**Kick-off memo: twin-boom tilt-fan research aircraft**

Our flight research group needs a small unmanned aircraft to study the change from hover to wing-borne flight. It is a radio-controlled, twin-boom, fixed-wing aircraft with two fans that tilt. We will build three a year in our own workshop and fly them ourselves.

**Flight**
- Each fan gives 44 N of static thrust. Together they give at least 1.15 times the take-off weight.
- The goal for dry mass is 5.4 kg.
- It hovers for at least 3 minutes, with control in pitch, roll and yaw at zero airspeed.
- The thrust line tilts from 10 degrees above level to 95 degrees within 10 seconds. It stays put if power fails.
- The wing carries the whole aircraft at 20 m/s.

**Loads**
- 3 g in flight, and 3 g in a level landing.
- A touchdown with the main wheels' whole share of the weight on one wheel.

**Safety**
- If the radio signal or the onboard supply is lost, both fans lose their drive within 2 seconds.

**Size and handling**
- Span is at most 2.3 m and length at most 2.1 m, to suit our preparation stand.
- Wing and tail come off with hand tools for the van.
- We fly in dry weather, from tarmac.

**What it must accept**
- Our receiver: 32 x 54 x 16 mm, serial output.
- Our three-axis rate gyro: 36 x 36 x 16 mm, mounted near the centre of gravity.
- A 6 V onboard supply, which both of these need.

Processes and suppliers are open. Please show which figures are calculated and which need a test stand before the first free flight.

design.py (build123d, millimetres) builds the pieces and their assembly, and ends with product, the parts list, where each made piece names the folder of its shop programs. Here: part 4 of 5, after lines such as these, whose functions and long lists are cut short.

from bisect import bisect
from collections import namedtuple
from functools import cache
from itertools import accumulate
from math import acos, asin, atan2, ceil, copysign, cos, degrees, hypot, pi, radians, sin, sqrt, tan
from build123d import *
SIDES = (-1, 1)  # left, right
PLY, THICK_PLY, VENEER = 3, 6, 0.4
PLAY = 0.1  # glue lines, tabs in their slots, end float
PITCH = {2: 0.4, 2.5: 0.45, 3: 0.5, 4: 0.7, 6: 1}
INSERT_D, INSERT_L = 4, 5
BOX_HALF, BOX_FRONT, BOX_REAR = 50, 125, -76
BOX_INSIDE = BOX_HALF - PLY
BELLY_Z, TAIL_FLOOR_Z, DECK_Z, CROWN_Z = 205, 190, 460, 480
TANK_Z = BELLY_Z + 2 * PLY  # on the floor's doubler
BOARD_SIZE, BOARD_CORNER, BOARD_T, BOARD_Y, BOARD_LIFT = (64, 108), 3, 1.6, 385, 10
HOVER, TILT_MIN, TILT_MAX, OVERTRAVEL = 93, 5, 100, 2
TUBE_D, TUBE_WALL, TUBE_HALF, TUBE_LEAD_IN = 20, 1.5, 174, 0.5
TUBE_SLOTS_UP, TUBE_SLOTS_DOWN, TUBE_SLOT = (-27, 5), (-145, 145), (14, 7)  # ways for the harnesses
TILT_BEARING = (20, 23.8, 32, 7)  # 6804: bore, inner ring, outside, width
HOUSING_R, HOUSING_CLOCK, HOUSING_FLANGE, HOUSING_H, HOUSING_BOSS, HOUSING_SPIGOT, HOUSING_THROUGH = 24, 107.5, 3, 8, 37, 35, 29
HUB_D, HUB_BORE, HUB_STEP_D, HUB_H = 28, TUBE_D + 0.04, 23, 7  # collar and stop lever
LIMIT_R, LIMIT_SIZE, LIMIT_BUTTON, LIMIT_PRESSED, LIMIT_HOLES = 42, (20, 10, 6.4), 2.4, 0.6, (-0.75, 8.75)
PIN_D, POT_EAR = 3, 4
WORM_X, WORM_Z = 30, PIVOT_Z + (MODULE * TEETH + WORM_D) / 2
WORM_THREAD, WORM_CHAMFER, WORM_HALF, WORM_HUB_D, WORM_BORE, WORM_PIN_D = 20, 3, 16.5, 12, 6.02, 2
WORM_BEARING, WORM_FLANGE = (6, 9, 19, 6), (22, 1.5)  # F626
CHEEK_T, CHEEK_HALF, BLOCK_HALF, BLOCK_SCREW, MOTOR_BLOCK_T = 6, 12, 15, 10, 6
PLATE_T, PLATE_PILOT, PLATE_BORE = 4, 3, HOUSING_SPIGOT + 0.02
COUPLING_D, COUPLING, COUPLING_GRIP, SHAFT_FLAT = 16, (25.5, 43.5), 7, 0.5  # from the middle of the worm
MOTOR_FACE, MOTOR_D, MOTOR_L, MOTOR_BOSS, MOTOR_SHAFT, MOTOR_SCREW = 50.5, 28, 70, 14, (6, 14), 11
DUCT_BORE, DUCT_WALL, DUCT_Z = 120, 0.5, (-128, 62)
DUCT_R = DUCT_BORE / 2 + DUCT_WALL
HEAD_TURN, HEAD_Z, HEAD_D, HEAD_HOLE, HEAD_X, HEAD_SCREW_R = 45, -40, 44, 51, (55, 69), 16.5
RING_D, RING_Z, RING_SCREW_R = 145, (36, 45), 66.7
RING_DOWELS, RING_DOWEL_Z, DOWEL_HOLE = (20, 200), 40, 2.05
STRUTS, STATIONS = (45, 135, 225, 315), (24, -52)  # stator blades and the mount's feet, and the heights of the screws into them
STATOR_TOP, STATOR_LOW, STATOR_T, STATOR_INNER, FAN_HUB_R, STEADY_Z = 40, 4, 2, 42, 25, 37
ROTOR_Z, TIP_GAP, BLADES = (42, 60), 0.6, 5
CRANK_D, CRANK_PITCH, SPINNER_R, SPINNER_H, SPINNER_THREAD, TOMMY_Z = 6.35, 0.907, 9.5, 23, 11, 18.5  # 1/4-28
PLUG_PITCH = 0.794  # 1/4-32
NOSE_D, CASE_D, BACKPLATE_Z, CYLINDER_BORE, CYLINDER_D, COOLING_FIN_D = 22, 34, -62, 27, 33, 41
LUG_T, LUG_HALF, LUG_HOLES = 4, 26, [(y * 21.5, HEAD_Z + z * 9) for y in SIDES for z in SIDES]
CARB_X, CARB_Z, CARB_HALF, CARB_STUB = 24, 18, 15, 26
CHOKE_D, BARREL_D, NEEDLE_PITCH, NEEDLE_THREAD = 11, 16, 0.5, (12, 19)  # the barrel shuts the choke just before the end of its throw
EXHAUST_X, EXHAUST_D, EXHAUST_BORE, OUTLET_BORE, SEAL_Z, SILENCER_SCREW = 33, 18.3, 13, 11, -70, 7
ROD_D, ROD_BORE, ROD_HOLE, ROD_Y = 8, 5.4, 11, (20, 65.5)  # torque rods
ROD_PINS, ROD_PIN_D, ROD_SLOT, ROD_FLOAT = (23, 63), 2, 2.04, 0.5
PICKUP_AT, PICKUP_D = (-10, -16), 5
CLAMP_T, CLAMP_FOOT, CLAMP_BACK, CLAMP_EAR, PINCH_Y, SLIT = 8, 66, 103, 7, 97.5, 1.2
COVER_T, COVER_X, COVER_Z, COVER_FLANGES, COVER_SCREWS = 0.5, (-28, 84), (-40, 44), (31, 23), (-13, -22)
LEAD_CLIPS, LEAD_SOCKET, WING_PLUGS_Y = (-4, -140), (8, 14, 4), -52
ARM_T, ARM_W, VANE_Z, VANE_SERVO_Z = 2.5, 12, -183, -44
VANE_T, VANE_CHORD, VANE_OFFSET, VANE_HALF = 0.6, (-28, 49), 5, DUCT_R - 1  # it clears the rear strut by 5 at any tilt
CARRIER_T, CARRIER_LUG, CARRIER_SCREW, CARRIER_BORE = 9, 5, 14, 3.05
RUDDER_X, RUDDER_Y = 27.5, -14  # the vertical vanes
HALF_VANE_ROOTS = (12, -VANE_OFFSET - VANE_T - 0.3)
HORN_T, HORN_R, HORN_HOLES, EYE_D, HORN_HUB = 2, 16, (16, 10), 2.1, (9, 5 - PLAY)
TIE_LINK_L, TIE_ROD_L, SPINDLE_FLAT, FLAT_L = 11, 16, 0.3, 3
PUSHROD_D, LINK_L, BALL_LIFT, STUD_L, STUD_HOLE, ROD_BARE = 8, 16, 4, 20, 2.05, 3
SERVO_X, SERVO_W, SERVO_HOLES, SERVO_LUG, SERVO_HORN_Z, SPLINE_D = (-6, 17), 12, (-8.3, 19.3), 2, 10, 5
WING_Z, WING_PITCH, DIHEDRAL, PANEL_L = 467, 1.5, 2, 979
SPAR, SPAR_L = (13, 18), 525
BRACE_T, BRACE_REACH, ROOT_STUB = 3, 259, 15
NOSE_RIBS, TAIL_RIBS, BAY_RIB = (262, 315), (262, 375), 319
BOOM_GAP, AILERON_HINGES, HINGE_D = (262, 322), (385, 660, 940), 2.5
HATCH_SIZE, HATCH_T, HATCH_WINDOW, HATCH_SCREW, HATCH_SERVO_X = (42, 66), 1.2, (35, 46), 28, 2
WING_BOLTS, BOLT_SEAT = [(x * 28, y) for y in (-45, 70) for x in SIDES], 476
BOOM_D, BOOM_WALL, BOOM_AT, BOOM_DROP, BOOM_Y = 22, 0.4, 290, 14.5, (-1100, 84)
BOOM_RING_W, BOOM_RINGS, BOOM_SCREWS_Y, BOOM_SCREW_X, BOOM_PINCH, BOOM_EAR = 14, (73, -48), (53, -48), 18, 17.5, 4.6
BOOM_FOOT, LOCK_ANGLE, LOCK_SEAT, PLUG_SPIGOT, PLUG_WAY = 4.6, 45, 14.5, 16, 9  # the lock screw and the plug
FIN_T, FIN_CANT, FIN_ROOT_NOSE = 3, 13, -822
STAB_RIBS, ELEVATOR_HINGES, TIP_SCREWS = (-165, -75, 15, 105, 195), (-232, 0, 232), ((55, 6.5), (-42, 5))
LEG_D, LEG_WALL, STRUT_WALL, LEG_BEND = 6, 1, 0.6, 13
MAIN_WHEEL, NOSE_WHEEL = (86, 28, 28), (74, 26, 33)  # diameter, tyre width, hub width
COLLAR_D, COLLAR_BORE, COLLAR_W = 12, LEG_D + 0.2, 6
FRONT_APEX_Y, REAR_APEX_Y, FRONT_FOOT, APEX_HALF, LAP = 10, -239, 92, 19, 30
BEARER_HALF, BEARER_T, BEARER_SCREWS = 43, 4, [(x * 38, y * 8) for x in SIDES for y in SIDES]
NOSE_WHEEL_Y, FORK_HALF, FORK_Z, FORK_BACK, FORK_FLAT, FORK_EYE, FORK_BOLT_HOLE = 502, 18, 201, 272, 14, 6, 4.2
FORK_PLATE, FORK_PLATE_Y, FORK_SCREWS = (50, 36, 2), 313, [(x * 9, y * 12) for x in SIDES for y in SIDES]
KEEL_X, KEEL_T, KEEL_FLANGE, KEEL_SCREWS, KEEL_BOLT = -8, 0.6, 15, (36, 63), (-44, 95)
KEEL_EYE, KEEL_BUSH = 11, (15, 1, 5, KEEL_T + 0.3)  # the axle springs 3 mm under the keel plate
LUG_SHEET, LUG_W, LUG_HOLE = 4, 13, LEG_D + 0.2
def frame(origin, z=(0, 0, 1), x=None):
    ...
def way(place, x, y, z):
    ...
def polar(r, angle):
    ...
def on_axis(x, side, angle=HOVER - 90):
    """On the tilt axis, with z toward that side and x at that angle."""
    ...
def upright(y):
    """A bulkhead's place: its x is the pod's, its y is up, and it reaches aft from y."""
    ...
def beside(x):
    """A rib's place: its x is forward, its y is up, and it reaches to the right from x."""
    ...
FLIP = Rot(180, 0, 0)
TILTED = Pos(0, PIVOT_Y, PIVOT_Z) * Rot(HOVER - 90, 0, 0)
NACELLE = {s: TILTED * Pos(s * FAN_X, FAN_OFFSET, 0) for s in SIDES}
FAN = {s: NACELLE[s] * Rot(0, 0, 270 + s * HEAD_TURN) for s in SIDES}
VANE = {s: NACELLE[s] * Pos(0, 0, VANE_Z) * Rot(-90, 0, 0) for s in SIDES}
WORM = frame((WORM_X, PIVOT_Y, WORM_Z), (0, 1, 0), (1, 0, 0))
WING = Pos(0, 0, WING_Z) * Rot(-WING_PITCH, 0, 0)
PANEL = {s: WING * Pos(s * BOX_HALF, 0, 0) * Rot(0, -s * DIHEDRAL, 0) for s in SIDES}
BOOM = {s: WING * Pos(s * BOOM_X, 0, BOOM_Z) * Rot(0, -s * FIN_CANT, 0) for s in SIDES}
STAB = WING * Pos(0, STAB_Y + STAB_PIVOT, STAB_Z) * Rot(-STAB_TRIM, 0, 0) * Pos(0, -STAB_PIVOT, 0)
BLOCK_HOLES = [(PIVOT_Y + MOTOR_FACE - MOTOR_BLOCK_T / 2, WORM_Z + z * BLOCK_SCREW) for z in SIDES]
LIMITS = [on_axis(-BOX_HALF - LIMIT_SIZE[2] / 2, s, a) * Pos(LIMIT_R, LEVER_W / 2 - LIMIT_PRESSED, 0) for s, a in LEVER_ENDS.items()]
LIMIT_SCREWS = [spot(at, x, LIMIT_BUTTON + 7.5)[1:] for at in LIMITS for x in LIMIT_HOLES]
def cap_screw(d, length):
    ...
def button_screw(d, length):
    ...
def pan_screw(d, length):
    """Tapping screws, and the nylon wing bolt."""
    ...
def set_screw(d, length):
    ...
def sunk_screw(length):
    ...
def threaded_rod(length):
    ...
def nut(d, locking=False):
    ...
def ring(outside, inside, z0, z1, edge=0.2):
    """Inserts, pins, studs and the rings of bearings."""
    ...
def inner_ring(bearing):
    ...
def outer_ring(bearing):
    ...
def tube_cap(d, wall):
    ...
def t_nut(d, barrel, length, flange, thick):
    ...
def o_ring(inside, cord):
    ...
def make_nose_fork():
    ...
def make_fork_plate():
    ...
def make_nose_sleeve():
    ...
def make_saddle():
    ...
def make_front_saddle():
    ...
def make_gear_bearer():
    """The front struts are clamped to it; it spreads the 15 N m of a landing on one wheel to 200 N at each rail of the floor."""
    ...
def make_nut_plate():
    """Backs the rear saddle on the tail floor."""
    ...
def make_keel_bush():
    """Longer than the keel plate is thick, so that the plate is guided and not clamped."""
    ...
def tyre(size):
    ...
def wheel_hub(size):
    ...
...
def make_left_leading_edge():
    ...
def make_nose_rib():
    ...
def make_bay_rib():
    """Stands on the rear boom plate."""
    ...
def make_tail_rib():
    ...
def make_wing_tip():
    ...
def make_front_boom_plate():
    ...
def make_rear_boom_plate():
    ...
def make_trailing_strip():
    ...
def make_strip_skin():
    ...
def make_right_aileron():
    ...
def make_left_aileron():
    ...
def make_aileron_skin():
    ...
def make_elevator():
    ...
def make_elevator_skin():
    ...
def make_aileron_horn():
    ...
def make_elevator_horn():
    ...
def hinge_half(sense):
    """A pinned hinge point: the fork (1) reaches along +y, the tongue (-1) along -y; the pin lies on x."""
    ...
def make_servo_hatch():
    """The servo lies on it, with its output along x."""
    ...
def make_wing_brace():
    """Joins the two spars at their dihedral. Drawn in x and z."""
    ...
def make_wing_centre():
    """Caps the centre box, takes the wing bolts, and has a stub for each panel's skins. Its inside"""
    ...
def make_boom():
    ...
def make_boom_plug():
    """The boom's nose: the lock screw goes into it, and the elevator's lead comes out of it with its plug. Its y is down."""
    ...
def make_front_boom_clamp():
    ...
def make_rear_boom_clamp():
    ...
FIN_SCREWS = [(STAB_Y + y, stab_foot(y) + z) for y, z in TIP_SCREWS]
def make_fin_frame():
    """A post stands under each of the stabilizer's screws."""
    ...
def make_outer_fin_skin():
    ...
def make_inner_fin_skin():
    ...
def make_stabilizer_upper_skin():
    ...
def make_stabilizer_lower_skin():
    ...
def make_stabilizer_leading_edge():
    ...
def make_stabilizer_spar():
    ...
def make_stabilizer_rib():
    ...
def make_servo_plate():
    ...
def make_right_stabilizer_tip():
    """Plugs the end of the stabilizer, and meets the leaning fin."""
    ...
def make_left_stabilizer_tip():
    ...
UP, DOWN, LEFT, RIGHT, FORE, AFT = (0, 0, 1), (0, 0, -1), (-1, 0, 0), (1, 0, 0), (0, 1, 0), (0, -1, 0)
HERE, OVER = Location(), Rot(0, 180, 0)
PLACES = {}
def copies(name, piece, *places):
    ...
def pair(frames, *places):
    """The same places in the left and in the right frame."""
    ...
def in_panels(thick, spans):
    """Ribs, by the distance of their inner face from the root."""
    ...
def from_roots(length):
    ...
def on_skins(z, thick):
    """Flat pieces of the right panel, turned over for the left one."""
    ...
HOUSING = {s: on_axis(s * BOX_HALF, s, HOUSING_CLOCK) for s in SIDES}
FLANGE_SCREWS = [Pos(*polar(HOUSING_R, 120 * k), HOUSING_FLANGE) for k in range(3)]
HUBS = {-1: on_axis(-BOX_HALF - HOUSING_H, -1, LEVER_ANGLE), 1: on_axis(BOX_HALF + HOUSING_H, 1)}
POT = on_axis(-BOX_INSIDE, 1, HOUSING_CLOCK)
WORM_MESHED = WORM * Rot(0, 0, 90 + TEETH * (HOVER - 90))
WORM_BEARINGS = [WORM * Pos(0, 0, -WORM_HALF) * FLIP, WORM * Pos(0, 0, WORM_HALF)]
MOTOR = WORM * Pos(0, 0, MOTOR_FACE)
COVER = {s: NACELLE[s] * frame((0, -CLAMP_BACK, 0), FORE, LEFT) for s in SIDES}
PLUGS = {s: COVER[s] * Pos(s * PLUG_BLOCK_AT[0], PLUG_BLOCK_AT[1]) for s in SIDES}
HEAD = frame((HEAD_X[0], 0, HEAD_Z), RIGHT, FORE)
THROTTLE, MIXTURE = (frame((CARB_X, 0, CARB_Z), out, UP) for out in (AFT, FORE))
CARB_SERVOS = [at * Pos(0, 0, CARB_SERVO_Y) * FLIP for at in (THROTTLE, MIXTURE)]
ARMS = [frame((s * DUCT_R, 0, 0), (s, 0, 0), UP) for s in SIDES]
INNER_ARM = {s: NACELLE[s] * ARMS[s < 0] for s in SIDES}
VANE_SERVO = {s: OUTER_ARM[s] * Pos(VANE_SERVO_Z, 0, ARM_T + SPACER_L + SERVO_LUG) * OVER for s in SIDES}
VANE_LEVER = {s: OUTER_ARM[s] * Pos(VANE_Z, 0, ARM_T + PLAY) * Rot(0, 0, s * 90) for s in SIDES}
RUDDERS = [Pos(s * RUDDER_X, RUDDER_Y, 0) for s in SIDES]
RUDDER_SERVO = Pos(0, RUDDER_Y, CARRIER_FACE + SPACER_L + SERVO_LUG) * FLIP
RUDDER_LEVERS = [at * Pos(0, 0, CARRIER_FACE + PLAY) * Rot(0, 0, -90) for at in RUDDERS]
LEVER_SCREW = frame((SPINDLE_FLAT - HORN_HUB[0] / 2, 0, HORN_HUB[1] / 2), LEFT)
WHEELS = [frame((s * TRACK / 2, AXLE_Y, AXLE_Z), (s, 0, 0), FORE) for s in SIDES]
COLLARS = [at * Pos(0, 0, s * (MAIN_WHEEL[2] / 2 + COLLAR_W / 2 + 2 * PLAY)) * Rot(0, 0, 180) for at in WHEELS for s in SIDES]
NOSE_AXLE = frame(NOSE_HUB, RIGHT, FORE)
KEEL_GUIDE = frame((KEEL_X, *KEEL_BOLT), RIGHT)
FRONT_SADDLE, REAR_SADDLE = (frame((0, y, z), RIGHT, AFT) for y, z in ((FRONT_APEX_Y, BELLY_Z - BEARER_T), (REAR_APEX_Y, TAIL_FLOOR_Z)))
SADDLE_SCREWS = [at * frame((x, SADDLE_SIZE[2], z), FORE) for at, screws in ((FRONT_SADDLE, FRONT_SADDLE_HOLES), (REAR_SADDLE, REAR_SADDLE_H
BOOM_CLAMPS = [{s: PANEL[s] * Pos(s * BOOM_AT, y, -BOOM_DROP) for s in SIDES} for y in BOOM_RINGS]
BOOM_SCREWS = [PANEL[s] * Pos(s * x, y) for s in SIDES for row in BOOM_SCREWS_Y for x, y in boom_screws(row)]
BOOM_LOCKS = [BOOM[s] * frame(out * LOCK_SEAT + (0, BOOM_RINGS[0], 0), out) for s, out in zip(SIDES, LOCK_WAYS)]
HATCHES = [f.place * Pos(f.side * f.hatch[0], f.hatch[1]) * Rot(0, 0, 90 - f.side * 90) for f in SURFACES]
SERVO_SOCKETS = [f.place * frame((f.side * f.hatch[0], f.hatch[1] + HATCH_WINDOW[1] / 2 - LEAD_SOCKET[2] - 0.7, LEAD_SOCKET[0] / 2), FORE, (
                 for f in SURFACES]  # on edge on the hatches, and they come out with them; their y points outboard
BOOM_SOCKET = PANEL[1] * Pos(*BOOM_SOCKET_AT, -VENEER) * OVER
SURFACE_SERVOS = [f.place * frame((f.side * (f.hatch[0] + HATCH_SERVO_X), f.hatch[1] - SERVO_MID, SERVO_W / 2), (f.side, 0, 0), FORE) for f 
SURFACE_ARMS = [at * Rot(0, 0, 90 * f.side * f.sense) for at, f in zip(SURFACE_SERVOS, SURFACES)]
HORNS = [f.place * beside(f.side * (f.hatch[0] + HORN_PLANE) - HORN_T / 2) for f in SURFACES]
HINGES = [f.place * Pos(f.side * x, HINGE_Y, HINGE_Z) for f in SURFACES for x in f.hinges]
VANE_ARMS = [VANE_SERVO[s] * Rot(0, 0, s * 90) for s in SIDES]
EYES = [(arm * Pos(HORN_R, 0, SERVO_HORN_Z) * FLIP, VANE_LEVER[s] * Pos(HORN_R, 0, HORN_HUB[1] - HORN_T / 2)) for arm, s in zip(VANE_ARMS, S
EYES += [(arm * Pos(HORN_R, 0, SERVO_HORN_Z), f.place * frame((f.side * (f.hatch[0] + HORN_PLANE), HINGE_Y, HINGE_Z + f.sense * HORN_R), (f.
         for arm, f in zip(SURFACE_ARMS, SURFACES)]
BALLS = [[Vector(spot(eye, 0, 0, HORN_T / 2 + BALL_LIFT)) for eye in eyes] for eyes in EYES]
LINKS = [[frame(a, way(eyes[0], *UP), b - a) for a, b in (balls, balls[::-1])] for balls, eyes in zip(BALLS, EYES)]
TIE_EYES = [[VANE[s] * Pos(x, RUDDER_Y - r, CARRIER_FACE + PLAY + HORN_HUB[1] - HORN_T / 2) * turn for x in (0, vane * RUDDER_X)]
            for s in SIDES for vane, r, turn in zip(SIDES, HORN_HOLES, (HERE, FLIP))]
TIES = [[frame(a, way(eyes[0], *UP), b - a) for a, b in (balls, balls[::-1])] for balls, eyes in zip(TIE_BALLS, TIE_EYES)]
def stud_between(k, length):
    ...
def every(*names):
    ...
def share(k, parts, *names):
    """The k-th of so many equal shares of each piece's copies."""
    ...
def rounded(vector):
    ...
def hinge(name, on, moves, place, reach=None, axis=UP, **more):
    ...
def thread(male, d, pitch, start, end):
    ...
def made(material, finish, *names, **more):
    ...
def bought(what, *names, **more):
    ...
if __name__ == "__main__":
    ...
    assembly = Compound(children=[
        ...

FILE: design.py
        *copies("Keel bush", make_keel_bush(), KEEL_GUIDE),  # Keel bush
        *copies("Keel screw", cap_screw(3, 10), *(Pos(0, y, BELLY_Z - KEEL_T) * FLIP for y in KEEL_SCREWS), KEEL_GUIDE * Pos(0, 0, KEEL_BUSH[1] + KEEL_BUSH[3])),  # Keel screw
        *copies("Keel nut", nut(3, True), *(Pos(0, y, BELLY_Z + PLY) for y in KEEL_SCREWS), frame((KEEL_X - LUG_SHEET, *KEEL_BOLT), LEFT)),  # Keel nut
        *copies("Gear bearer", make_gear_bearer(), Pos(0, FRONT_APEX_Y, BELLY_Z - BEARER_T)),  # Gear bearer
        *copies("Bearer screw", sunk_screw(10), *(Pos(x, FRONT_APEX_Y + y, TANK_Z) for x, y in BEARER_SCREWS)),  # Bearer screw
        *copies("Front saddle", make_front_saddle(), FRONT_SADDLE),  # Front saddle
        *copies("Saddle", make_saddle(), REAR_SADDLE),  # Saddle
        *copies("Saddle screw", cap_screw(3, 16), *SADDLE_SCREWS),  # Saddle screw
        *copies("Nut plate", make_nut_plate(), Pos(0, REAR_APEX_Y, TAIL_FLOOR_Z + PLY)),  # Nut plate
        *copies("Main tyre", tyre(MAIN_WHEEL), *WHEELS),  # Main tyre
        *copies("Main hub", wheel_hub(MAIN_WHEEL), *WHEELS),  # Main hub
        *copies("Wheel collar", make_wheel_collar(), *COLLARS),  # Wheel collar
        *copies("Collar screw", set_screw(3, 3), *(at * frame((COLLAR_D / 2, 0, 0), RIGHT) for at in COLLARS)),  # Collar screw
        *copies("Nose fork", make_nose_fork()),  # Nose fork
        *copies("Fork plate", make_fork_plate(), Pos(0, FORK_PLATE_Y, FORK_Z - LEG_D / 2) * FLIP),  # Fork plate
        *copies("Fork screw", cap_screw(3, 10), *(Pos(x, FORK_PLATE_Y + y, FORK_Z - LEG_D / 2 - FORK_PLATE[2]) * FLIP for x, y in FORK_SCREWS)),  # Fork screw
        *copies("Fork insert", ring(INSERT_D, 3, -INSERT_L, 0), *(Pos(x, FORK_PLATE_Y + y, FORK_Z) * FLIP for x, y in FORK_SCREWS)),  # Fork insert
        *copies("Nose sleeve", make_nose_sleeve(), NOSE_AXLE),  # Nose sleeve
        *copies("Nose tyre", tyre(NOSE_WHEEL), NOSE_AXLE),  # Nose tyre
        *copies("Nose hub", wheel_hub(NOSE_WHEEL), NOSE_AXLE),  # Nose hub
        *copies("Nose bolt", cap_screw(4, 45), NOSE_AXLE * Pos(0, 0, FORK_HALF + LEG_WALL)),  # Nose bolt
        *copies("Nose nut", nut(4, True), NOSE_AXLE * FLIP * Pos(0, 0, FORK_HALF + LEG_WALL)),  # Nose nut
        # ---- tilt axis
        *copies("Cross tube", make_cross_tube(), TILTED),  # Cross tube
        *copies("Slot grommet", make_slot_grommet(), *(TILTED * Pos(x, 0) for x in TUBE_SLOTS_UP), *(TILTED * Pos(x, 0) * FLIP for x in TUBE_SLOTS_DOWN)),  # Slot grommet
        *copies("Stop housing", make_stop_housing(), HOUSING[-1]),  # Stop housing
        *copies("Bearing housing", make_bearing_housing(), HOUSING[1]),  # Bearing housing
        *copies("Housing bolt", cap_screw(3, 16), *(HOUSING[-1] * at for at in FLANGE_SCREWS)),  # Housing bolt
        *copies("Housing nut", nut(3, True), *(POT * Pos(*polar(HOUSING_R, 120 * k), POT_EAR) for k in range(3))),  # Housing nut
        *copies("Housing screw", cap_screw(3, 10), *(HOUSING[1] * at for at in FLANGE_SCREWS)),  # Housing screw
        *copies("Tilt bearing outer ring", outer_ring(TILT_BEARING), *pair(HOUSING, Pos(0, 0, HOUSING_H - TILT_BEARING[3]))),  # Tilt bearing outer ring
        *copies("Tilt bearing inner ring", inner_ring(TILT_BEARING), *pair(HOUSING, Pos(0, 0, HOUSING_H - TILT_BEARING[3]))),  # Tilt bearing inner ring
        *copies("Stop lever", make_stop_lever(), HUBS[-1]),  # Stop lever
        *copies("Tube collar", make_tube_collar(), HUBS[1]),  # Tube collar
        *copies("Hub screw", set_screw(3, 4), HUBS[1] * frame((-HUB_D / 2, 0, 1 + HUB_H / 2), LEFT)),  # Hub screw
        *copies("Cross tube cap", tube_cap(TUBE_D, TUBE_WALL), *(on_axis(s * TUBE_HALF, s) for s in SIDES)),  # Cross tube cap
        *copies("Limit switch", make_limit_switch(), *LIMITS),  # Limit switch
        *copies("Limit switch button", make_limit_button(), *LIMITS),  # Limit switch button
        *copies("Limit switch screw", cap_screw(2, 12), *(frame((-BOX_HALF - LIMIT_SIZE[2], y, z), LEFT) for y, z in LIMIT_SCREWS)),  # Limit switch screw
        *copies("Limit switch nut", nut(2), *(frame((-BOX_INSIDE, y, z), RIGHT) for y, z in LIMIT_SCREWS)),  # Limit switch nut
        *copies("Potentiometer", make_potentiometer(), POT),  # Potentiometer
        *copies("Potentiometer rotor", ring(26, TUBE_D - 0.05, 0.5, 6.5), POT),  # Potentiometer rotor
        *copies("Worm wheel", make_worm_wheel(), on_axis(WORM_X, 1)),  # Worm wheel
        *copies("Cross pin", ring(PIN_D, 1.8, 0, HUB_D, 0.3), *(TILTED * Pos(x, 0, -HUB_D / 2) for x in TUBE_PINS)),  # Cross pin
        *copies("Drive plate", make_drive_plate(), beside(BOX_INSIDE - PLATE_T)),  # Drive plate
        *copies("Worm", make_worm(), WORM_MESHED),  # Worm
        *copies("Worm shaft", make_worm_shaft(), WORM_MESHED),  # Worm shaft
        *copies("Worm pin", ring(WORM_PIN_D, 1.2, 0, WORM_HUB_D), WORM_MESHED * frame((-WORM_HUB_D / 2, 0, WORM_PIN_Z), RIGHT)),  # Worm pin
        *copies("Coupling", make_coupling(), WORM_MESHED),  # Coupling
        *copies("Coupling screw", set_screw(3, 5), *(WORM_MESHED * frame((WORM_BEARING[0] / 2 - SHAFT_FLAT + 5, 0, z), RIGHT) for z in COUPLING_SCREWS)),  # Coupling screw
        *copies("Worm bearing outer ring", make_worm_outer_ring(), *WORM_BEARINGS),  # Worm bearing outer ring
        *copies("Worm bearing inner ring", inner_ring(WORM_BEARING), *WORM_BEARINGS),  # Worm bearing inner ring
        *copies("Motor block", make_motor_block(), MOTOR),  # Motor block
        *copies("Block screw", cap_screw(3, 10), *(frame((BOX_INSIDE, y, z), RIGHT) for y, z in BLOCK_HOLES)),  # Block screw
        *copies("Tilt motor", make_tilt_motor(), MOTOR),  # Tilt motor
        *copies("Tilt motor shaft", make_motor_shaft(), WORM_MESHED * Pos(0, 0, MOTOR_FACE)),  # Tilt motor shaft
        *copies("Motor screw", cap_screw(3, 10), *(MOTOR * Pos(0, s * MOTOR_SCREW, -MOTOR_BLOCK_T) * FLIP for s in SIDES)),  # Motor screw
        # ---- nacelles
        *copies("Nacelle clamp", make_nacelle_clamp(), *pair(NACELLE, beside(0))),  # Nacelle clamp
        *copies("Pinch screw", cap_screw(3, 12), *pair(NACELLE, Pos(0, -PINCH_Y, CLAMP_EAR))),  # Pinch screw
        *copies("Nacelle screw", cap_screw(3, 12), *pair(NACELLE, *(frame((0, -CLAMP_FOOT, z), AFT) for z in STATIONS))),  # Nacelle screw
        *copies("Left box cover", make_left_box_cover(), COVER[-1]),  # Left box cover
        *copies("Right box cover", make_right_box_cover(), COVER[1]),  # Right box cover
        *copies("Cover screw", button_screw(2.5, 6), *pair(COVER, *(Pos(0, y, -COVER_T) * FLIP for y in COVER_SCREWS))),  # Cover screw
        *copies("Plug block", make_plug_block(), *pair(PLUGS)),  # Plug block
        *copies("Duct", make_duct(), *pair(FAN)),  # Duct
        *copies("Stator", make_stator(), *pair(FAN)),  # Stator
        *copies("Stator insert", ring(INSERT_D, 3, -INSERT_L, 0), *pair(FAN, *(frame(radial(a, DUCT_BORE / 2 - PLAY, STATIONS[0]), radial(a, 1, 0)) for a in STRUTS))),  # Stator insert
        *copies("Nose O-ring", o_ring(NOSE_D, 2), *pair(FAN, Pos(0, 0, STEADY_Z))),  # Nose O-ring
        *copies("Duct screw", button_screw(3, 6), *pair(NACELLE, *(frame((0, DUCT_R, z), FORE) for z in STATIONS))),  # Duct screw
        *copies("Fan ring", make_fan_ring(), *pair(FAN)),  # Fan ring
        *copies("Ring dowel", ring(2, 0, 0, 12), *pair(FAN, *(frame(radial(a, DUCT_BORE / 2 + PLAY, RING_DOWEL_Z), radial(a, 1, 0)) for a in RING_DOWELS))),  # Ring dowel
        *copies("Inlet lip", make_inlet_lip(), *pair(FAN)),  # Inlet lip
        *copies("Lip screw", pan_screw(2.9, 19), *pair(FAN, *(Pos(radial(90 * k, RING_SCREW_R, RING_Z[0])) * FLIP for k in range(4)))),  # Lip screw
        *copies("Engine", make_engine(), *pair(FAN)),  # Engine
        *copies("Crankshaft", make_crankshaft(), *pair(FAN)),  # Crankshaft
        *copies("Throttle barrel", make_throttle_barrel(), *pair(FAN, THROTTLE)),  # Throttle barrel
        *copies("Mixture needle", make_mixture_needle(), *pair(FAN, MIXTURE)),  # Mixture needle
        *copies("Engine mount", make_engine_mount(), *pair(FAN)),  # Engine mount
        *copies("Engine screw", cap_screw(3, 10), *pair(FAN, *(frame((LUG_T, y, z), RIGHT) for y, z in LUG_HOLES))),  # Engine screw
        *copies("Cylinder head", make_cylinder_head(), *pair(FAN, HEAD)),  # Cylinder head
        *copies("Head screw", cap_screw(2.5, 16), *pair(FAN, *(HEAD * Pos(x, y, 10) for x, y in HEAD_SCREWS))),  # Head screw
        *copies("Glow plug", make_glow_plug(), *pair(FAN, HEAD * Pos(0, 0, 5.5))),  # Glow plug
        *copies("Exhaust O-ring", o_ring(15, 2), *pair(FAN, Pos(EXHAUST_X, 0, SEAL_Z))),  # Exhaust O-ring
        *copies("Silencer", make_silencer(), *pair(FAN, Pos(EXHAUST_X, 0, 0))),  # Silencer
        *copies("Silencer screw", cap_screw(3, 8), *pair(FAN, *(Pos(0, s * SILENCER_SCREW, BACKPLATE_Z - 3) * FLIP for s in SIDES))),  # Silencer screw
        *copies("Fan rotor", make_rotor(), *pair(FAN)),  # Fan rotor
        *copies("Spinner nut", make_spinner_nut(), *pair(FAN, Pos(0, 0, ROTOR_Z[1]))),  # Spinner nut
        *copies("Speed pickup", ring(PICKUP_D, 0, -12, 1), *pair(FAN, Pos(*PICKUP_AT, STATOR_TOP))),  # Speed pickup
        *copies("Grommet", make_grommet(), *pair(FAN, frame((0.2 - DUCT_BORE / 2 - DUCT_WALL / 2, 0, CARB_Z), LEFT))),  # Grommet
        *copies("Torque rod", make_torque_rod(), *pair(FAN, THROTTLE, MIXTURE)),  # Torque rod
        *copies("Drive pin", ring(ROD_PIN_D, 0, 0, ROD_D), *pair(FAN, *(at * frame((-ROD_D / 2, 0, z), RIGHT) for at in (THROTTLE, MIXTURE) for z in ROD_PINS))),  # Drive pin
        *copies("Engine servo", make_servo(), *pair(FAN, *CARB_SERVOS)),  # Engine servo
        *copies("Engine servo output", make_servo_spline(), *pair(FAN, *CARB_SERVOS)),  # Engine servo output
        *copies("Engine servo screw", pan_screw(2.2, 9.5), *pair(FAN, *(at * Pos(x, 0) * FLIP for at in CARB_SERVOS for x in SERVO_HOLES))),  # Engine servo screw
        # ---- vanes
        *copies("Vane arm", make_vane_arm(), *pair(NACELLE, *ARMS)),  # Vane arm
        *copies("Arm screw", button_screw(3, 10), *pair(NACELLE, *(at * Pos(z, 0, ARM_T) for at in ARMS for z in STATIONS))),  # Arm screw
        *copies("Lead clip", make_lead_clip(), *pair(INNER_ARM, *(Pos(z, 0, ARM_T) * Rot(0, 0, 90 * k) for k, z in enumerate(LEAD_CLIPS)))),  # Lead clip
        *copies("Vane bush", make_vane_bush(), *pair(NACELLE, *(at * Pos(VANE_Z, 0) for at in ARMS))),  # Vane bush
        *copies("Horizontal vane", make_horizontal_vane(), *pair(VANE)),  # Horizontal vane
        *copies("Vane carrier", make_vane_carrier(), *pair(VANE)),  # Vane carrier
        *copies("Carrier screw", button_screw(2.5, 8), *pair(VANE, *(Pos(s * CARRIER_SCREW, RUDDER_Y, -VANE_OFFSET - VANE_T) * FLIP for s in SIDES))),  # Carrier screw
        *copies("Vane spindle", make_vane_spindle(), *pair(VANE, Rot(0, 90, 0))),  # Vane spindle
        *copies("Spindle screw", set_screw(3, 4), *pair(VANE, *(frame((s * RUDDER_X, CARRIER_END - SPINDLE_FLAT, 0), FORE) for s in SIDES))),  # Spindle screw
        *copies("Vertical spindle", make_vertical_spindle(), *pair(VANE, *RUDDERS)),  # Vertical spindle
        *copies("Half vane", make_half_vane(), *pair(VANE, *(at * Pos(0, 0, z) * turn for at in RUDDERS for z, turn in zip(HALF_VANE_ROOTS, (HERE, OVER))))),  # Half vane
        *copies("Vane lever", make_vane_lever(), *pair(VANE, *RUDDER_LEVERS), *pair(VANE_LEVER)),  # Vane lever
        *copies("Lever screw", set_screw(2.5, 3), *(at * LEVER_SCREW for at in PLACES["Vane lever"])),  # Lever screw
        *copies("Tie ball", make_ball_stud(), *(eye * Pos(0, 0, HORN_T / 2 + BALL_LIFT) for eyes in TIE_EYES for eye in eyes)),  # Tie ball
        *copies("Tie ball nut", nut(2), *(eye * FLIP * Pos(0, 0, HORN_T / 2) for eyes in TIE_EYES for eye in eyes)),  # Tie ball nut
        *copies("Tie link", ball_link(TIE_LINK_L), *(at for links in TIES for at in links)),  # Tie link
        *copies("Tie link nut", nut(2), *(at * frame((TIE_LINK_L, 0, 0), RIGHT) for at in PLACES["Tie link"])),  # Tie link nut
        *copies("Tie rod", threaded_rod(TIE_ROD_L), *(links[0] * frame(((RUDDER_X - TIE_ROD_L) / 2, 0, 0), LEFT) for links in TIES)),  # Tie rod
        *copies("Vane pushrod", make_vane_pushrod(), *(frame((a + b) / 2, b - a) for a, b in BALLS[:2])),  # Vane pushrod
        *copies("Pushrod stud", threaded_rod(STUD_L), *(at * frame((LINK_L + ROD_BARE + STUD_DEPTH - STUD_L, 0, 0), LEFT) for links in LINKS[:2] for at in links)),  # Pushrod stud
        # ---- servos of the vertical vanes, the horizontal vanes, the ailerons and the elevator
        *copies("Servo", make_servo(), *pair(VANE, RUDDER_SERVO), *pair(VANE_SERVO), *SURFACE_SERVOS),  # Servo

        *copies("Servo arm", make_servo_arm(), *pair(VANE, RUDDER_SERVO * Rot(0, 0, 90)), *VANE_ARMS, *SURFACE_ARMS),  # Servo arm
        *copies("Servo spacer", make_servo_spacer(), *(at * Pos(x, 0, SERVO_LUG) for at in PLACES["Servo"][:4] for x in SERVO_HOLES)),  # Servo spacer
        *copies("Vane servo screw", cap_screw(2, 16), *(at * Pos(x, 0) * FLIP for at in PLACES["Servo"][:4] for x in SERVO_HOLES)),  # Vane servo screw
        *copies("Surface servo screw", pan_screw(2.2, 9.5), *(at * Pos(x, 0, SERVO_LUG) for at in SURFACE_SERVOS for x in SERVO_HOLES)),  # Surface servo screw
        *copies("Ball stud", make_ball_stud(), *(eye * Pos(0, 0, HORN_T / 2 + BALL_LIFT) for eyes in EYES for eye in eyes)),  # Ball stud
        *copies("Ball nut", nut(2), *(eye * FLIP * Pos(0, 0, HORN_T / 2) for eyes in EYES for eye in eyes)),  # Ball nut
        *copies("Ball link", ball_link(LINK_L), *(at for links in LINKS for at in links)),  # Ball link
        *copies("Link nut", nut(2), *(at * frame((LINK_L, 0, 0), RIGHT) for at in PLACES["Ball link"])),  # Link nut
        *copies("Aileron pushrod", threaded_rod(20), stud_between(2, 20), stud_between(3, 20)),  # Aileron pushrod
        *copies("Elevator pushrod", threaded_rod(45), stud_between(4, 45)),  # Elevator pushrod
        *copies("Servo hatch", make_servo_hatch(), *HATCHES),  # Servo hatch
        *copies("Servo hatch screw", button_screw(3, 6), *(at * Pos(x, y, -HATCH_T) * FLIP for at in HATCHES for x, y in hatch_screws(0, 0))),  # Servo hatch screw
        *copies("Hatch insert", ring(INSERT_D, 3, -INSERT_L, 0), *(at * Pos(0, 0, -HATCH_T - VENEER) for at in PLACES["Servo hatch screw"])),  # Hatch insert
        *copies("Lead socket", make_lead_socket(), *SERVO_SOCKETS, BOOM_SOCKET),  # Lead socket
        *copies("Wing plug block", make_wing_plug_block(), Pos(0, WING_PLUGS_Y, DECK_Z)),  # Wing plug block
        *copies("Hinge fork", hinge_half(1), *HINGES),  # Hinge fork
        *copies("Hinge tongue", hinge_half(-1), *HINGES),  # Hinge tongue
        *copies("Hinge block", make_hinge_block(), *HINGES),  # Hinge block
        # ---- wing
        *copies("Wing centre", make_wing_centre()),  # Wing centre
        *copies("Wing bolt", pan_screw(6, 25), *(Pos(x, y, BOLT_SEAT) for x, y in WING_BOLTS)),  # Wing bolt
        *copies("Wing brace", make_wing_brace(), WING * upright(SPAR[1] + BRACE_T)),  # Wing brace
        *copies("Wing lower skin", make_wing_lower_skin(), *on_skins(0, VENEER)),  # Wing lower skin
        *copies("Wing upper skin", make_wing_upper_skin(), *from_roots(PANEL_L)),  # Wing upper skin
        *copies("Lower doubler", make_lower_doubler(), *on_skins(-VENEER, VENEER)),  # Lower doubler
        *copies("Upper doubler", make_upper_doubler(), *from_roots(TAIL_RIBS[1] + PLY)),  # Upper doubler
        *copies("Wing spar", make_wing_spar(), *from_roots(SPAR_L)),  # Wing spar
        *copies("Inner nose core", make_inner_nose_core(), *from_roots(sum(CORES["Inner nose core"][0]))),  # Inner nose core
        *copies("Inner tail core", make_inner_tail_core(), *from_roots(sum(CORES["Inner tail core"][0]))),  # Inner tail core
        *copies("Middle nose core", make_middle_nose_core(), *from_roots(sum(CORES["Middle nose core"][0]))),  # Middle nose core
        *copies("Middle tail core", make_middle_tail_core(), *from_roots(sum(CORES["Middle tail core"][0]))),  # Middle tail core
        *copies("Outer core", make_outer_core(), *from_roots(sum(CORES["Outer core"][0]))),  # Outer core
        *copies("Left rear spar", make_left_rear_spar(), PANEL[-1]),  # Left rear spar
        *copies("Right rear spar", make_right_rear_spar(), PANEL[1]),  # Right rear spar
        *copies("Left leading edge", make_left_leading_edge(), PANEL[-1]),  # Left leading edge
        *copies("Right leading edge", make_right_leading_edge(), PANEL[1]),  # Right leading edge
        *copies("Nose rib", make_nose_rib(), *in_panels(PLY, NOSE_RIBS)),  # Nose rib
        *copies("Bay rib", make_bay_rib(), *in_panels(PLY, [BAY_RIB])),  # Bay rib
        *copies("Tail rib", make_tail_rib(), *in_panels(PLY, TAIL_RIBS)),  # Tail rib
        *copies("Wing tip", make_wing_tip(), *in_panels(THICK_PLY, [PANEL_L])),  # Wing tip
        *copies("Front boom plate", make_front_boom_plate(), *on_skins(VENEER, THICK_PLY)),  # Front boom plate
        *copies("Rear boom plate", make_rear_boom_plate(), *on_skins(VENEER, THICK_PLY)),  # Rear boom plate
        *copies("Trailing strip", make_trailing_strip(), *from_roots(BOOM_GAP[0] + 1)),  # Trailing strip
        *copies("Strip skin", make_strip_skin(), *from_roots(BOOM_GAP[0] + 1)),  # Strip skin
        *copies("Left aileron", make_left_aileron(), PANEL[-1]),  # Left aileron
        *copies("Right aileron", make_right_aileron(), PANEL[1]),  # Right aileron
        *copies("Aileron skin", make_aileron_skin(), *on_skins(0, VENEER)),  # Aileron skin
        *copies("Aileron horn", make_aileron_horn(), *HORNS[:2]),  # Aileron horn
        # ---- booms and tail
        *copies("Front boom clamp", make_front_boom_clamp(), *pair(BOOM_CLAMPS[0])),  # Front boom clamp
        *copies("Rear boom clamp", make_rear_boom_clamp(), *pair(BOOM_CLAMPS[1])),  # Rear boom clamp
        *copies("Boom T-nut", t_nut(3, INSERT_D, INSERT_L, 10, 0.8), *(at * Pos(0, 0, VENEER + THICK_PLY) * FLIP for at in BOOM_SCREWS)),  # Boom T-nut
        *copies("Boom clamp screw", cap_screw(3, 12), *(at * Pos(0, 0, -BOOM_FOOT) * FLIP for at in BOOM_SCREWS)),  # Boom clamp screw
        *copies("Boom lock screw", pan_screw(2.9, 9.5), *BOOM_LOCKS),  # Boom lock screw
        *copies("Boom pinch screw", cap_screw(3, 16), *(at[s] * frame((s * BOOM_EAR, 0, -BOOM_PINCH), (s, 0, 0)) for s in SIDES for at in BOOM_CLAMPS)),  # Boom pinch screw
        *copies("Boom pinch nut", nut(3, True), *(at * FLIP * Pos(0, 0, 2 * BOOM_EAR) for at in PLACES["Boom pinch screw"])),  # Boom pinch nut
        *copies("Boom", make_boom(), *pair(BOOM)),  # Boom
        *copies("Boom plug", make_boom_plug(), *pair(BOOM, frame((0, BOOM_Y[1], 0), FORE, RIGHT))),  # Boom plug
        *copies("Boom cap", tube_cap(BOOM_D, BOOM_WALL), *pair(BOOM, frame((0, BOOM_Y[0], 0), AFT))),  # Boom cap
        *copies("Fin frame", make_fin_frame(), *pair(BOOM, beside(-FIN_T / 2))),  # Fin frame
        *copies("Outer fin skin", make_outer_fin_skin(), BOOM[-1] * beside(-FIN_T / 2 - VENEER), BOOM[1] * beside(FIN_T / 2)),  # Outer fin skin
        *copies("Inner fin skin", make_inner_fin_skin(), BOOM[-1] * beside(FIN_T / 2), BOOM[1] * beside(-FIN_T / 2 - VENEER)),  # Inner fin skin
        *copies("Fin screw", pan_screw(2.2, 13), *(BOOM[s] * frame((s * (FIN_T / 2 + VENEER), y, z), (s, 0, 0)) for s in SIDES for y, z in FIN_SCREWS)),  # Fin screw
        *copies("Stabilizer lower skin", make_stabilizer_lower_skin(), STAB),  # Stabilizer lower skin
        *copies("Stabilizer upper skin", make_stabilizer_upper_skin(), STAB),  # Stabilizer upper skin
        *copies("Stabilizer leading edge", make_stabilizer_leading_edge(), STAB),  # Stabilizer leading edge
        *copies("Stabilizer spar", make_stabilizer_spar(), STAB),  # Stabilizer spar
        *copies("Stabilizer rib", make_stabilizer_rib(), *(STAB * beside(x) for x in STAB_RIBS)),  # Stabilizer rib
        *copies("Servo plate", make_servo_plate(), STAB * Pos(0, 0, VENEER)),  # Servo plate
        *copies("Left stabilizer tip", make_left_stabilizer_tip(), STAB),  # Left stabilizer tip
        *copies("Right stabilizer tip", make_right_stabilizer_tip(), STAB),  # Right stabilizer tip
        *copies("Elevator", make_elevator(), STAB),  # Elevator
        *copies("Elevator skin", make_elevator_skin(), STAB),  # Elevator skin
        *copies("Elevator horn", make_elevator_horn(), HORNS[2]),  # Elevator horn
    ])

    RED, GREY, DARK, PALE = "#d4202e paint", "#6c6c76 paint", "#1e1c21 paint", "#dcd9d4 paint"
    ALU, BLACKENED = "aluminium 6061-T6", "blackened steel"
    SERVO = "sealed micro servo 6 V 0.5 N m, metal gears"
    ENGINE_SERVO = "micro servo 6 V 0.2 N m"
    FAN_RPM = 24500
    ENGINE = f"two-stroke glow motor 13.5 cm3 for ducted fans, 2.5 kW at {FAN_RPM} rpm"  # 580 g with its crankshaft, carburettor and head
    GEARMOTOR = "gear motor 28 mm 6 V 6 W, 100 rpm free, 0.75 N m continuous at 2.3 A, 3 N m and 8 A stalled"
    NAMES = {-1: "left", 1: "right"}

    pieces = {
        **made("PA12", GREY, "Waist", "Forward pod", "Hatch", "Rear fairing"),
        **made("PA12", RED, "Nose cap", "Inlet lip"),
        **made("PA12", DARK, "Wing centre", "Fan ring", "Stator", "Servo hatch", "Front boom clamp", "Rear boom clamp", "Boom plug", "Left stabilizer tip", "Right stabilizer tip"),
        **made("plywood", GREY, "Left frame", "Right frame", "Inner fin skin"),
        **made("plywood", RED, "Wing tip", "Fin frame", "Outer fin skin"),
        **made("plywood", DARK, "Floor", "Tail floor", "Wing lower skin", "Wing upper skin", "Lower doubler", "Upper doubler",
               "Stabilizer lower skin", "Stabilizer upper skin", "Strip skin", "Aileron skin", "Elevator skin", "Aileron horn", "Elevator horn"),
        **made("plywood", "birch", "Front bulkhead", "Rear bulkhead", "Waist bulkhead", "Nose bulkhead", "Wing deck", "Tray", "Tail keel", "Floor doubler",
               "Nose rib", "Bay rib", "Tail rib", "Front boom plate", "Rear boom plate", "Stabilizer rib", "Servo plate"),
        **made("spruce", "spruce", "Wing spar"),
        **made("cedar", "cedar", "Hinge block"),
        **made("cedar", DARK, "Left rear spar", "Right rear spar", "Left leading edge", "Right leading edge", "Trailing strip", "Left aileron", "Right aileron",
               "Stabilizer leading edge", "Stabilizer spar", "Elevator"),
        **made("beech", "beech", "Vane pushrod"),
        **made("foam", "black foam", "Battery pad", "Receiver pad", "Gyro pad"),
        **made("FR4", "green plastic", "Mixer board"),
        **made(ALU, "aluminium", "Cross tube", "Drive plate", "Motor block", "Engine mount", "Torque rod", "Servo spacer", "Vane carrier", "Nose sleeve", "Keel bush"),
        **made(ALU, "aluminium", "Board spacer", threads=[thread(False, 3, PITCH[3], (0, 0, 0), (0, 0, BOARD_LIFT))]),
        **made(ALU, "aluminium", "Spinner nut", threads=[thread(False, CRANK_D, CRANK_PITCH, (0, 0, 0), (0, 0, SPINNER_THREAD))]),
        **made("aluminium 5052-H32", "#46444a anodised aluminium", "Duct"),
        **made(ALU, "#1e1c21 anodised aluminium", "Bearing housing", "Stop housing", "Stop lever", "Tube collar", "Nacelle clamp", "Vane arm", "Vane lever", "Saddle",
               "Front saddle", "Fork plate", "Wheel collar"),
        **made("aluminium 7075-T6", GREY, "Boom"),
        **made("aluminium 7075-T6", "aluminium", "Wing brace", "Nut plate"),
        **made("aluminium 7075-T6", "#1e1c21 anodised aluminium", "Gear bearer"),
        **made("aluminium 5052-H32", PALE, "Horizontal vane", "Half vane", "Keel plate"),
        **made("aluminium 5052-H32", DARK, "Left box cover", "Right box cover"),
        **made("acetal (POM)", "black plastic", "Vane bush"),
        **made("steel C45", "steel", "Worm", "Worm shaft"),
        **made("stainless steel 304", "stainless steel", "Vane spindle", "Vertical spindle"),
        **made("alloy steel 42CrMo4", DARK, "Axle", "Front strut", "Rear strut", "Nose fork"),
        **made("mild steel S235", DARK, "Keel lug"),
        **bought("TAPPING 2.2x13", "Fin screw"),
        **bought("TAPPING 2.2x9.5", "Fairing screw", "Engine servo screw", "Surface servo screw"),
        **bought("ISO4762 M2x8", "Valve screw", finish=BLACKENED),
        **bought("ISO4762 M2x12", "Limit switch screw", finish=BLACKENED),
        **bought("TAPPING 2.9x9.5", "Boom lock screw"),
        **bought("TAPPING 2.9x19", "Lip screw"),
        **bought("ISO4762 M2x16", "Vane servo screw", finish=BLACKENED),
        **bought("ISO4762 M2.5x16", "Head screw", finish="zinc steel"),
        **bought("ISO4762 M3x6", "Board screw", finish=BLACKENED),
        **bought("ISO4762 M3x8", "Silencer screw", finish=BLACKENED),
        **bought("ISO4762 M3x10", "Keel screw", "Fork screw", "Housing screw", "Block screw", "Motor screw", "Engine screw", finish=BLACKENED),
        **bought("ISO4762 M3x12", "Pinch screw", "Nacelle screw", "Boom clamp screw", finish=BLACKENED),
        **bought("ISO4762 M3x16", "Saddle screw", "Housing bolt", "Boom pinch screw", finish=BLACKENED),
        **bought("ISO4762 M4x45", "Nose bolt"),
        **bought("ISO7380 M2.5x6", "Cover screw", finish=BLACKENED),
        **bought("ISO7380 M2.5x8", "Carrier screw"),
        **bought("ISO7380 M3x6", "Duct screw", "Servo hatch screw", finish=BLACKENED),
        **bought("ISO7380 M3x8", "Hatch screw", "Nose cap screw", "Tray screw", finish=BLACKENED),
        **bought("ISO7380 M3x10", "Arm screw", finish=BLACKENED),
        **bought("ISO10642 M3x10", "Bearer screw", finish=BLACKENED),
        **bought("ISO2338 2x8", "Drive pin"),
        **bought("ISO2338 2x12", "Ring dowel"),
        **bought("ISO4026 M2.5x3", "Lever screw"),
        **bought("ISO4026 M3x3", "Collar screw"),
        **bought("ISO4026 M3x4", "Spindle screw", "Hub screw"),
        **bought("ISO4026 M3x5", "Coupling screw"),
        **bought("ISO4032 M2", "Ball nut", "Link nut", "Tie ball nut", "Tie link nut", "Limit switch nut", "Valve nut"),
        **bought("ISO4035 M8x1", "Socket nut"),
        **bought("ISO10511 M3", "Keel nut", "Housing nut", "Boom pinch nut"),
        **bought("ISO10511 M4", "Nose nut"),
        **bought("spring pin ISO 8752 3 x 28", "Cross pin", material="spring steel", finish="steel", grams=1),
        **bought("spring pin ISO 8752 2 x 12", "Worm pin", material="spring steel", finish="steel", grams=0.2),
        **bought("ROD M2x16", "Tie rod"),
        **bought("ROD M2x20", "Pushrod stud", "Aileron pushrod"),
        **bought("ROD M2x45", "Elevator pushrod"),
        **bought("INSERT M3x5", "Fork insert", "Shell insert", "Stator insert"),
        **bought("BEARING 6804", "Tilt bearing outer ring", "Tilt bearing inner ring"),
        **bought("flanged ball bearing F626-2Z, 6 x 19 x 6", "Worm bearing outer ring", material="bearing steel", finish="steel", grams=7.3),
        **bought("flanged ball bearing F626-2Z, 6 x 19 x 6", "Worm bearing inner ring", material="bearing steel", finish="steel", grams=1.7),
        **bought("throated worm wheel, module 1.25, 40 teeth", "Worm wheel", material="phosphor bronze", finish="bronze", grams=75),
        **bought("Oldham coupling 16 x 18, bores 6, 1.6 N m", "Coupling", material="aluminium", finish="aluminium", grams=7,
                 threads=[thread(False, 3, PITCH[3], (WORM_BORE / 2, 0, z), (COUPLING_D / 2, 0, z)) for z in COUPLING_SCREWS]),
        **bought("ORING 15x2", "Exhaust O-ring", material="rubber FKM"),
        **bought("ORING 22x2", "Nose O-ring", material="rubber FKM"),
        **bought("SWITCH rocker", "Switch"),
        **bought("JACK 5.5x2.1", "Charging socket"),
        **bought("knurled insert for wood M3 x 5", "Hatch insert", material="brass", finish="brass", grams=0.3,
                 threads=[thread(False, 3, PITCH[3], (0, 0, 0), (0, 0, -INSERT_L))]),
        **bought("T-nut M6", "T-nut", material="steel", finish="zinc steel", grams=3, threads=[thread(False, 6, PITCH[6], (0, 0, -1.2), (0, 0, THICK_PLY))]),
        **bought("T-nut M3", "Boom T-nut", material="steel", finish="zinc steel", grams=0.7, threads=[thread(False, 3, PITCH[3], (0, 0, -0.8), (0, 0, INSERT_L))]),
        **bought("tinned copper binding wire 0.4 mm", "Binding", material="copper", finish=DARK, grams=2.3),
        **{name: {"bought": f"EPS wing core 20 kg/m3, hot-wire cut, {name.lower()}", "material": "foam", "finish": "white foam", "grams": ceil(core(*sizes).volume * 20e-6 * 10) / 10}
           for name, sizes in CORES.items()},
        **bought("nylon wing bolt M6 x 25", "Wing bolt", material="PA6", finish="black plastic", grams=1.3, threads=[thread(True, 6, PITCH[6], (0, 0, 0), (0, 0, -25))]),
        **bought("fuel tank 300 ml with a weighted filter pickup", "Fuel tank", material="HDPE", finish="#d4202e plastic", grams=40),
        **bought("fuel solenoid valve 6 V 1 W, normally closed, EPDM seals", "Fuel valve", material="stainless steel", finish="black plastic", grams=12),
        **bought("hook-and-loop strap 20 mm", "Tank strap", material="fabric", finish="#dcd9d4 fabric", grams=3, flexible=True),
        **bought("hook-and-loop strap 20 mm", "Battery strap", "Receiver strap", material="fabric", finish="black fabric", grams=3, flexible=True),
        **bought("NiMH battery 6 V 5 Ah, five C cells, with thermal fuse", "Battery", material="PVC", finish="#2a5caa plastic", grams=470),
        **bought("receiver 14 channels, serial output, 6 V 0.3 W", "Receiver", material="ABS", finish="black plastic", grams=20),
        **bought("three-axis rate gyro unit 6 V 0.2 W", "Gyro unit", material="ABS", finish="black plastic", grams=18),
        **bought("model wheel 86 mm", "Main tyre", material="foam", finish="black rubber", grams=20),
        **bought("model wheel 86 mm", "Main hub", material="PA6", finish="#55545a plastic", grams=14),
        **bought("model wheel 74 mm", "Nose tyre", material="foam", finish="black rubber", grams=14),
        **bought("model wheel 74 mm", "Nose hub", material="PA6", finish="#55545a plastic", grams=11),
        **bought("micro switch 20 x 10, 1 A, long-travel plunger", "Limit switch", material="PA6", finish="black plastic", grams=2),
        **bought("micro switch 20 x 10, 1 A, long-travel plunger", "Limit switch button", material="PA6", finish="black plastic", grams=0.03),
        **bought("hollow-shaft potentiometer 10k, 20 mm bore", "Potentiometer", material="PA6", finish="black plastic", grams=9),
        **bought("hollow-shaft potentiometer 10k, 20 mm bore", "Potentiometer rotor", material="acetal (POM)", finish="white plastic", grams=2),
        **bought(GEARMOTOR, "Tilt motor", material="steel", finish="zinc steel", grams=135,
                 threads=[thread(False, 3, PITCH[3], (0, s * MOTOR_SCREW, 0), (0, s * MOTOR_SCREW, 6)) for s in SIDES]),
        **bought(GEARMOTOR, "Tilt motor shaft", material="steel", finish="steel", grams=5),
        **bought("servo plug block, five keyed sockets", "Plug block", material="PA6", finish="black plastic", grams=4),
        **bought("plug block, three keyed four-way sockets, each coded on a different way", "Wing plug block", material="PA6", finish="black plastic", grams=4),
        **bought("servo plug and socket, three pins", "Lead socket", material="PA6", finish="black plastic", grams=0.6),
        **bought("self-adhesive cable clip 12 mm", "Lead clip", material="PA6", finish="black plastic", grams=0.3),
        **bought("oval grommet 14 x 7", "Slot grommet", material="silicone", finish="black rubber", grams=0.2),
        **bought(ENGINE, "Engine", material="aluminium", finish="aluminium", grams=461,
                 threads=[thread(False, SPLINE_D, NEEDLE_PITCH, *((CARB_X, y, CARB_Z) for y in NEEDLE_THREAD)),
                          *(thread(False, 2.5, PITCH[2.5], (HEAD_X[0], y, HEAD_Z + z), (HEAD_X[0] - 8, y, HEAD_Z + z)) for y, z in HEAD_SCREWS),
                          *(thread(False, 3, PITCH[3], (0, s * SILENCER_SCREW, BACKPLATE_Z), (0, s * SILENCER_SCREW, BACKPLATE_Z + 7)) for s in SIDES)]),
        **bought(ENGINE, "Crankshaft", material="steel", finish="steel", grams=60,
                 threads=[thread(True, CRANK_D, CRANK_PITCH, (0, 0, ROTOR_Z[1] - 4), (0, 0, ROTOR_Z[1] + SPINNER_THREAD - 2))]),
        **bought(ENGINE, "Throttle barrel", material="aluminium", finish="aluminium", grams=9),
        **bought(ENGINE, "Mixture needle", material="brass", finish="brass", grams=3, threads=[thread(True, SPLINE_D, NEEDLE_PITCH, *((0, 0, z) for z in NEEDLE_THREAD))]),
        **bought("finned head for the 13.5 cm3 engine", "Cylinder head", material="aluminium", finish="aluminium", grams=47,
                 threads=[thread(False, CRANK_D, PLUG_PITCH, (0, 0, 0), (0, 0, 5.5))]),
        **bought("glow plug 1/4-32", "Glow plug", material="steel", finish="nickel", grams=3, threads=[thread(True, CRANK_D, PLUG_PITCH, (0, 0, 0), (0, 0, -5.5))]),
        **bought("silencer with pressure nipple for the 13.5 cm3 engine", "Silencer", material="aluminium", finish="#1e1c21 anodised aluminium", grams=40),
        **bought("five-blade fan rotor 119 mm, with a magnet", "Fan rotor", material="PA6-GF30", finish="black plastic", grams=35),  # balanced, and rated for the engine's full speed
        **bought("Hall speed pickup 5 mm", "Speed pickup", material="PA6", finish="black plastic", grams=1),
        **bought("ribbed tube cap 20 mm", "Cross tube cap", material="LDPE", finish="black plastic", grams=0.5),
        **bought("ribbed tube cap 22 mm", "Boom cap", material="LDPE", finish="black plastic", grams=0.6),
        **bought("grommet 11 x 15", "Grommet", material="silicone", finish="black rubber", grams=1),
        **bought(ENGINE_SERVO, "Engine servo", material="ABS", finish="black plastic", grams=12.4),
        **bought(ENGINE_SERVO, "Engine servo output", material="brass", finish="brass", grams=1),
        **bought(SERVO, "Servo", material="ABS", finish="black plastic", grams=18),
        **bought(SERVO, "Servo arm", material="PA6-GF30", finish="black plastic", grams=2),
        **bought("ball link M2 with its ball", "Ball stud", material="steel", finish="zinc steel", grams=0.7,
                 threads=[thread(True, 2, PITCH[2], (0, 0, -BALL_LIFT), (0, 0, -BALL_LIFT - 4.5))]),
        **bought("ball link M2 with its ball", "Ball link", material="PA6", finish="black plastic", grams=0.4, threads=[thread(False, 2, PITCH[2], (LINK_L, 0, 0), (5, 0, 0))]),
        **bought("short ball link M2 with its ball", "Tie ball", material="steel", finish="zinc steel", grams=0.7,
                 threads=[thread(True, 2, PITCH[2], (0, 0, -BALL_LIFT), (0, 0, -BALL_LIFT - 4.5))]),
        **bought("short ball link M2 with its ball", "Tie link", material="PA6", finish="black plastic", grams=0.3, threads=[thread(False, 2, PITCH[2], (TIE_LINK_L, 0, 0), (5, 0, 0))]),
        **bought("pinned hinge point 2.5 mm", "Hinge fork", "Hinge tongue", material="PA6", finish="black plastic", grams=0.1),
    }

    # ---- what moves, and what moves it
    bodies = {
        "airframe": [],
        "nacelles": every("Cross tube", "Slot grommet", "Lead clip", "Tilt bearing inner ring", "Stop lever", "Tube collar", "Hub screw", "Cross tube cap", "Potentiometer rotor", "Worm wheel", "Cross pin",
                          "Nacelle clamp", "Pinch screw", "Nacelle screw", "Left box cover", "Right box cover", "Cover screw", "Plug block", "Duct", "Stator",
                          "Stator insert", "Nose O-ring", "Duct screw", "Fan ring", "Ring dowel", "Inlet lip", "Lip screw", "Engine", "Engine mount", "Engine screw", "Cylinder head",
                          "Head screw", "Glow plug", "Exhaust O-ring", "Silencer", "Silencer screw", "Speed pickup", "Grommet", "Engine servo",
                          "Engine servo screw", "Vane arm", "Arm screw", "Vane bush") + every("Servo")[2:4] + share(1, 2, "Servo spacer", "Vane servo screw"),
        "worm": every("Worm", "Worm shaft", "Worm pin", "Coupling", "Coupling screw", "Worm bearing inner ring", "Tilt motor shaft"),
        "nose wheel": every("Nose tyre", "Nose hub"),
    }
    joints = [hinge("tilt", "airframe", "nacelles", TILTED, (TILT_MIN - HOVER, TILT_MAX - HOVER), RIGHT),
              hinge("worm", "airframe", "worm", WORM), hinge("nose wheel", "airframe", "nose wheel", NOSE_AXLE)]
    # The worm runs in PTFE gear grease. The rating is the motor's continuous torque, and the peak its torque at the driver's 3.3 A limit.
    # The self-locking worm is the brake
    drives = [{"joint": "tilt", "by": ["Tilt motor-1", "Tilt motor shaft-1"], "rated": 8, "peak": 12.5, "speed": 11, "brake": True}]
    loops, followers = [], []
    for k, name in enumerate(("hover limit", "cruise limit")):
        bodies[name] = share(k, 2, "Limit switch button")
        joints.append({**hinge(name, "airframe", name, LIMITS[k], (0, LIMIT_BUTTON - 0.2), FORE), "type": "slide"})
        followers.append({"joint": name, "between": [*bodies[name], "Stop lever-1"], "toward": -1})

    def servo_drive(joint, k):
        return {"joint": joint, "by": [f"Servo-{k + 1}", f"Servo arm-{k + 1}"], "rated": 0.4, "peak": 0.5, "speed": 400}

    def linkage(k, name, on):
        """Servo arm and pushrod of the k-th linkage; the body of that name carries the lever."""
        axis = PLACES["Servo arm"][k + 2]
        bodies[name] += share(2 * k + 1, 10, "Ball stud", "Ball nut")
        bodies[f"{name} servo"] = [f"Servo arm-{k + 3}", *share(2 * k, 10, "Ball stud", "Ball nut")]
        bodies[f"{name} pushrod"] = share(k, 5, "Ball link", "Link nut") + (share(k, 2, "Vane pushrod", "Pushrod stud") if k < 2 else [every("Aileron pushrod", "Elevator pushrod")[k - 2]])
        joints.extend([hinge(f"{name} servo", on, f"{name} servo", axis), hinge(f"{name} pushrod", f"{name} servo", f"{name} pushrod", LINKS[k][0])])
        loops.append({"type": "ball", "between": [f"{name} pushrod", name], "at": rounded(BALLS[k][1]), "axis": rounded(way(LINKS[k][1], *UP))})
        drives.append(servo_drive(name, k + 2))
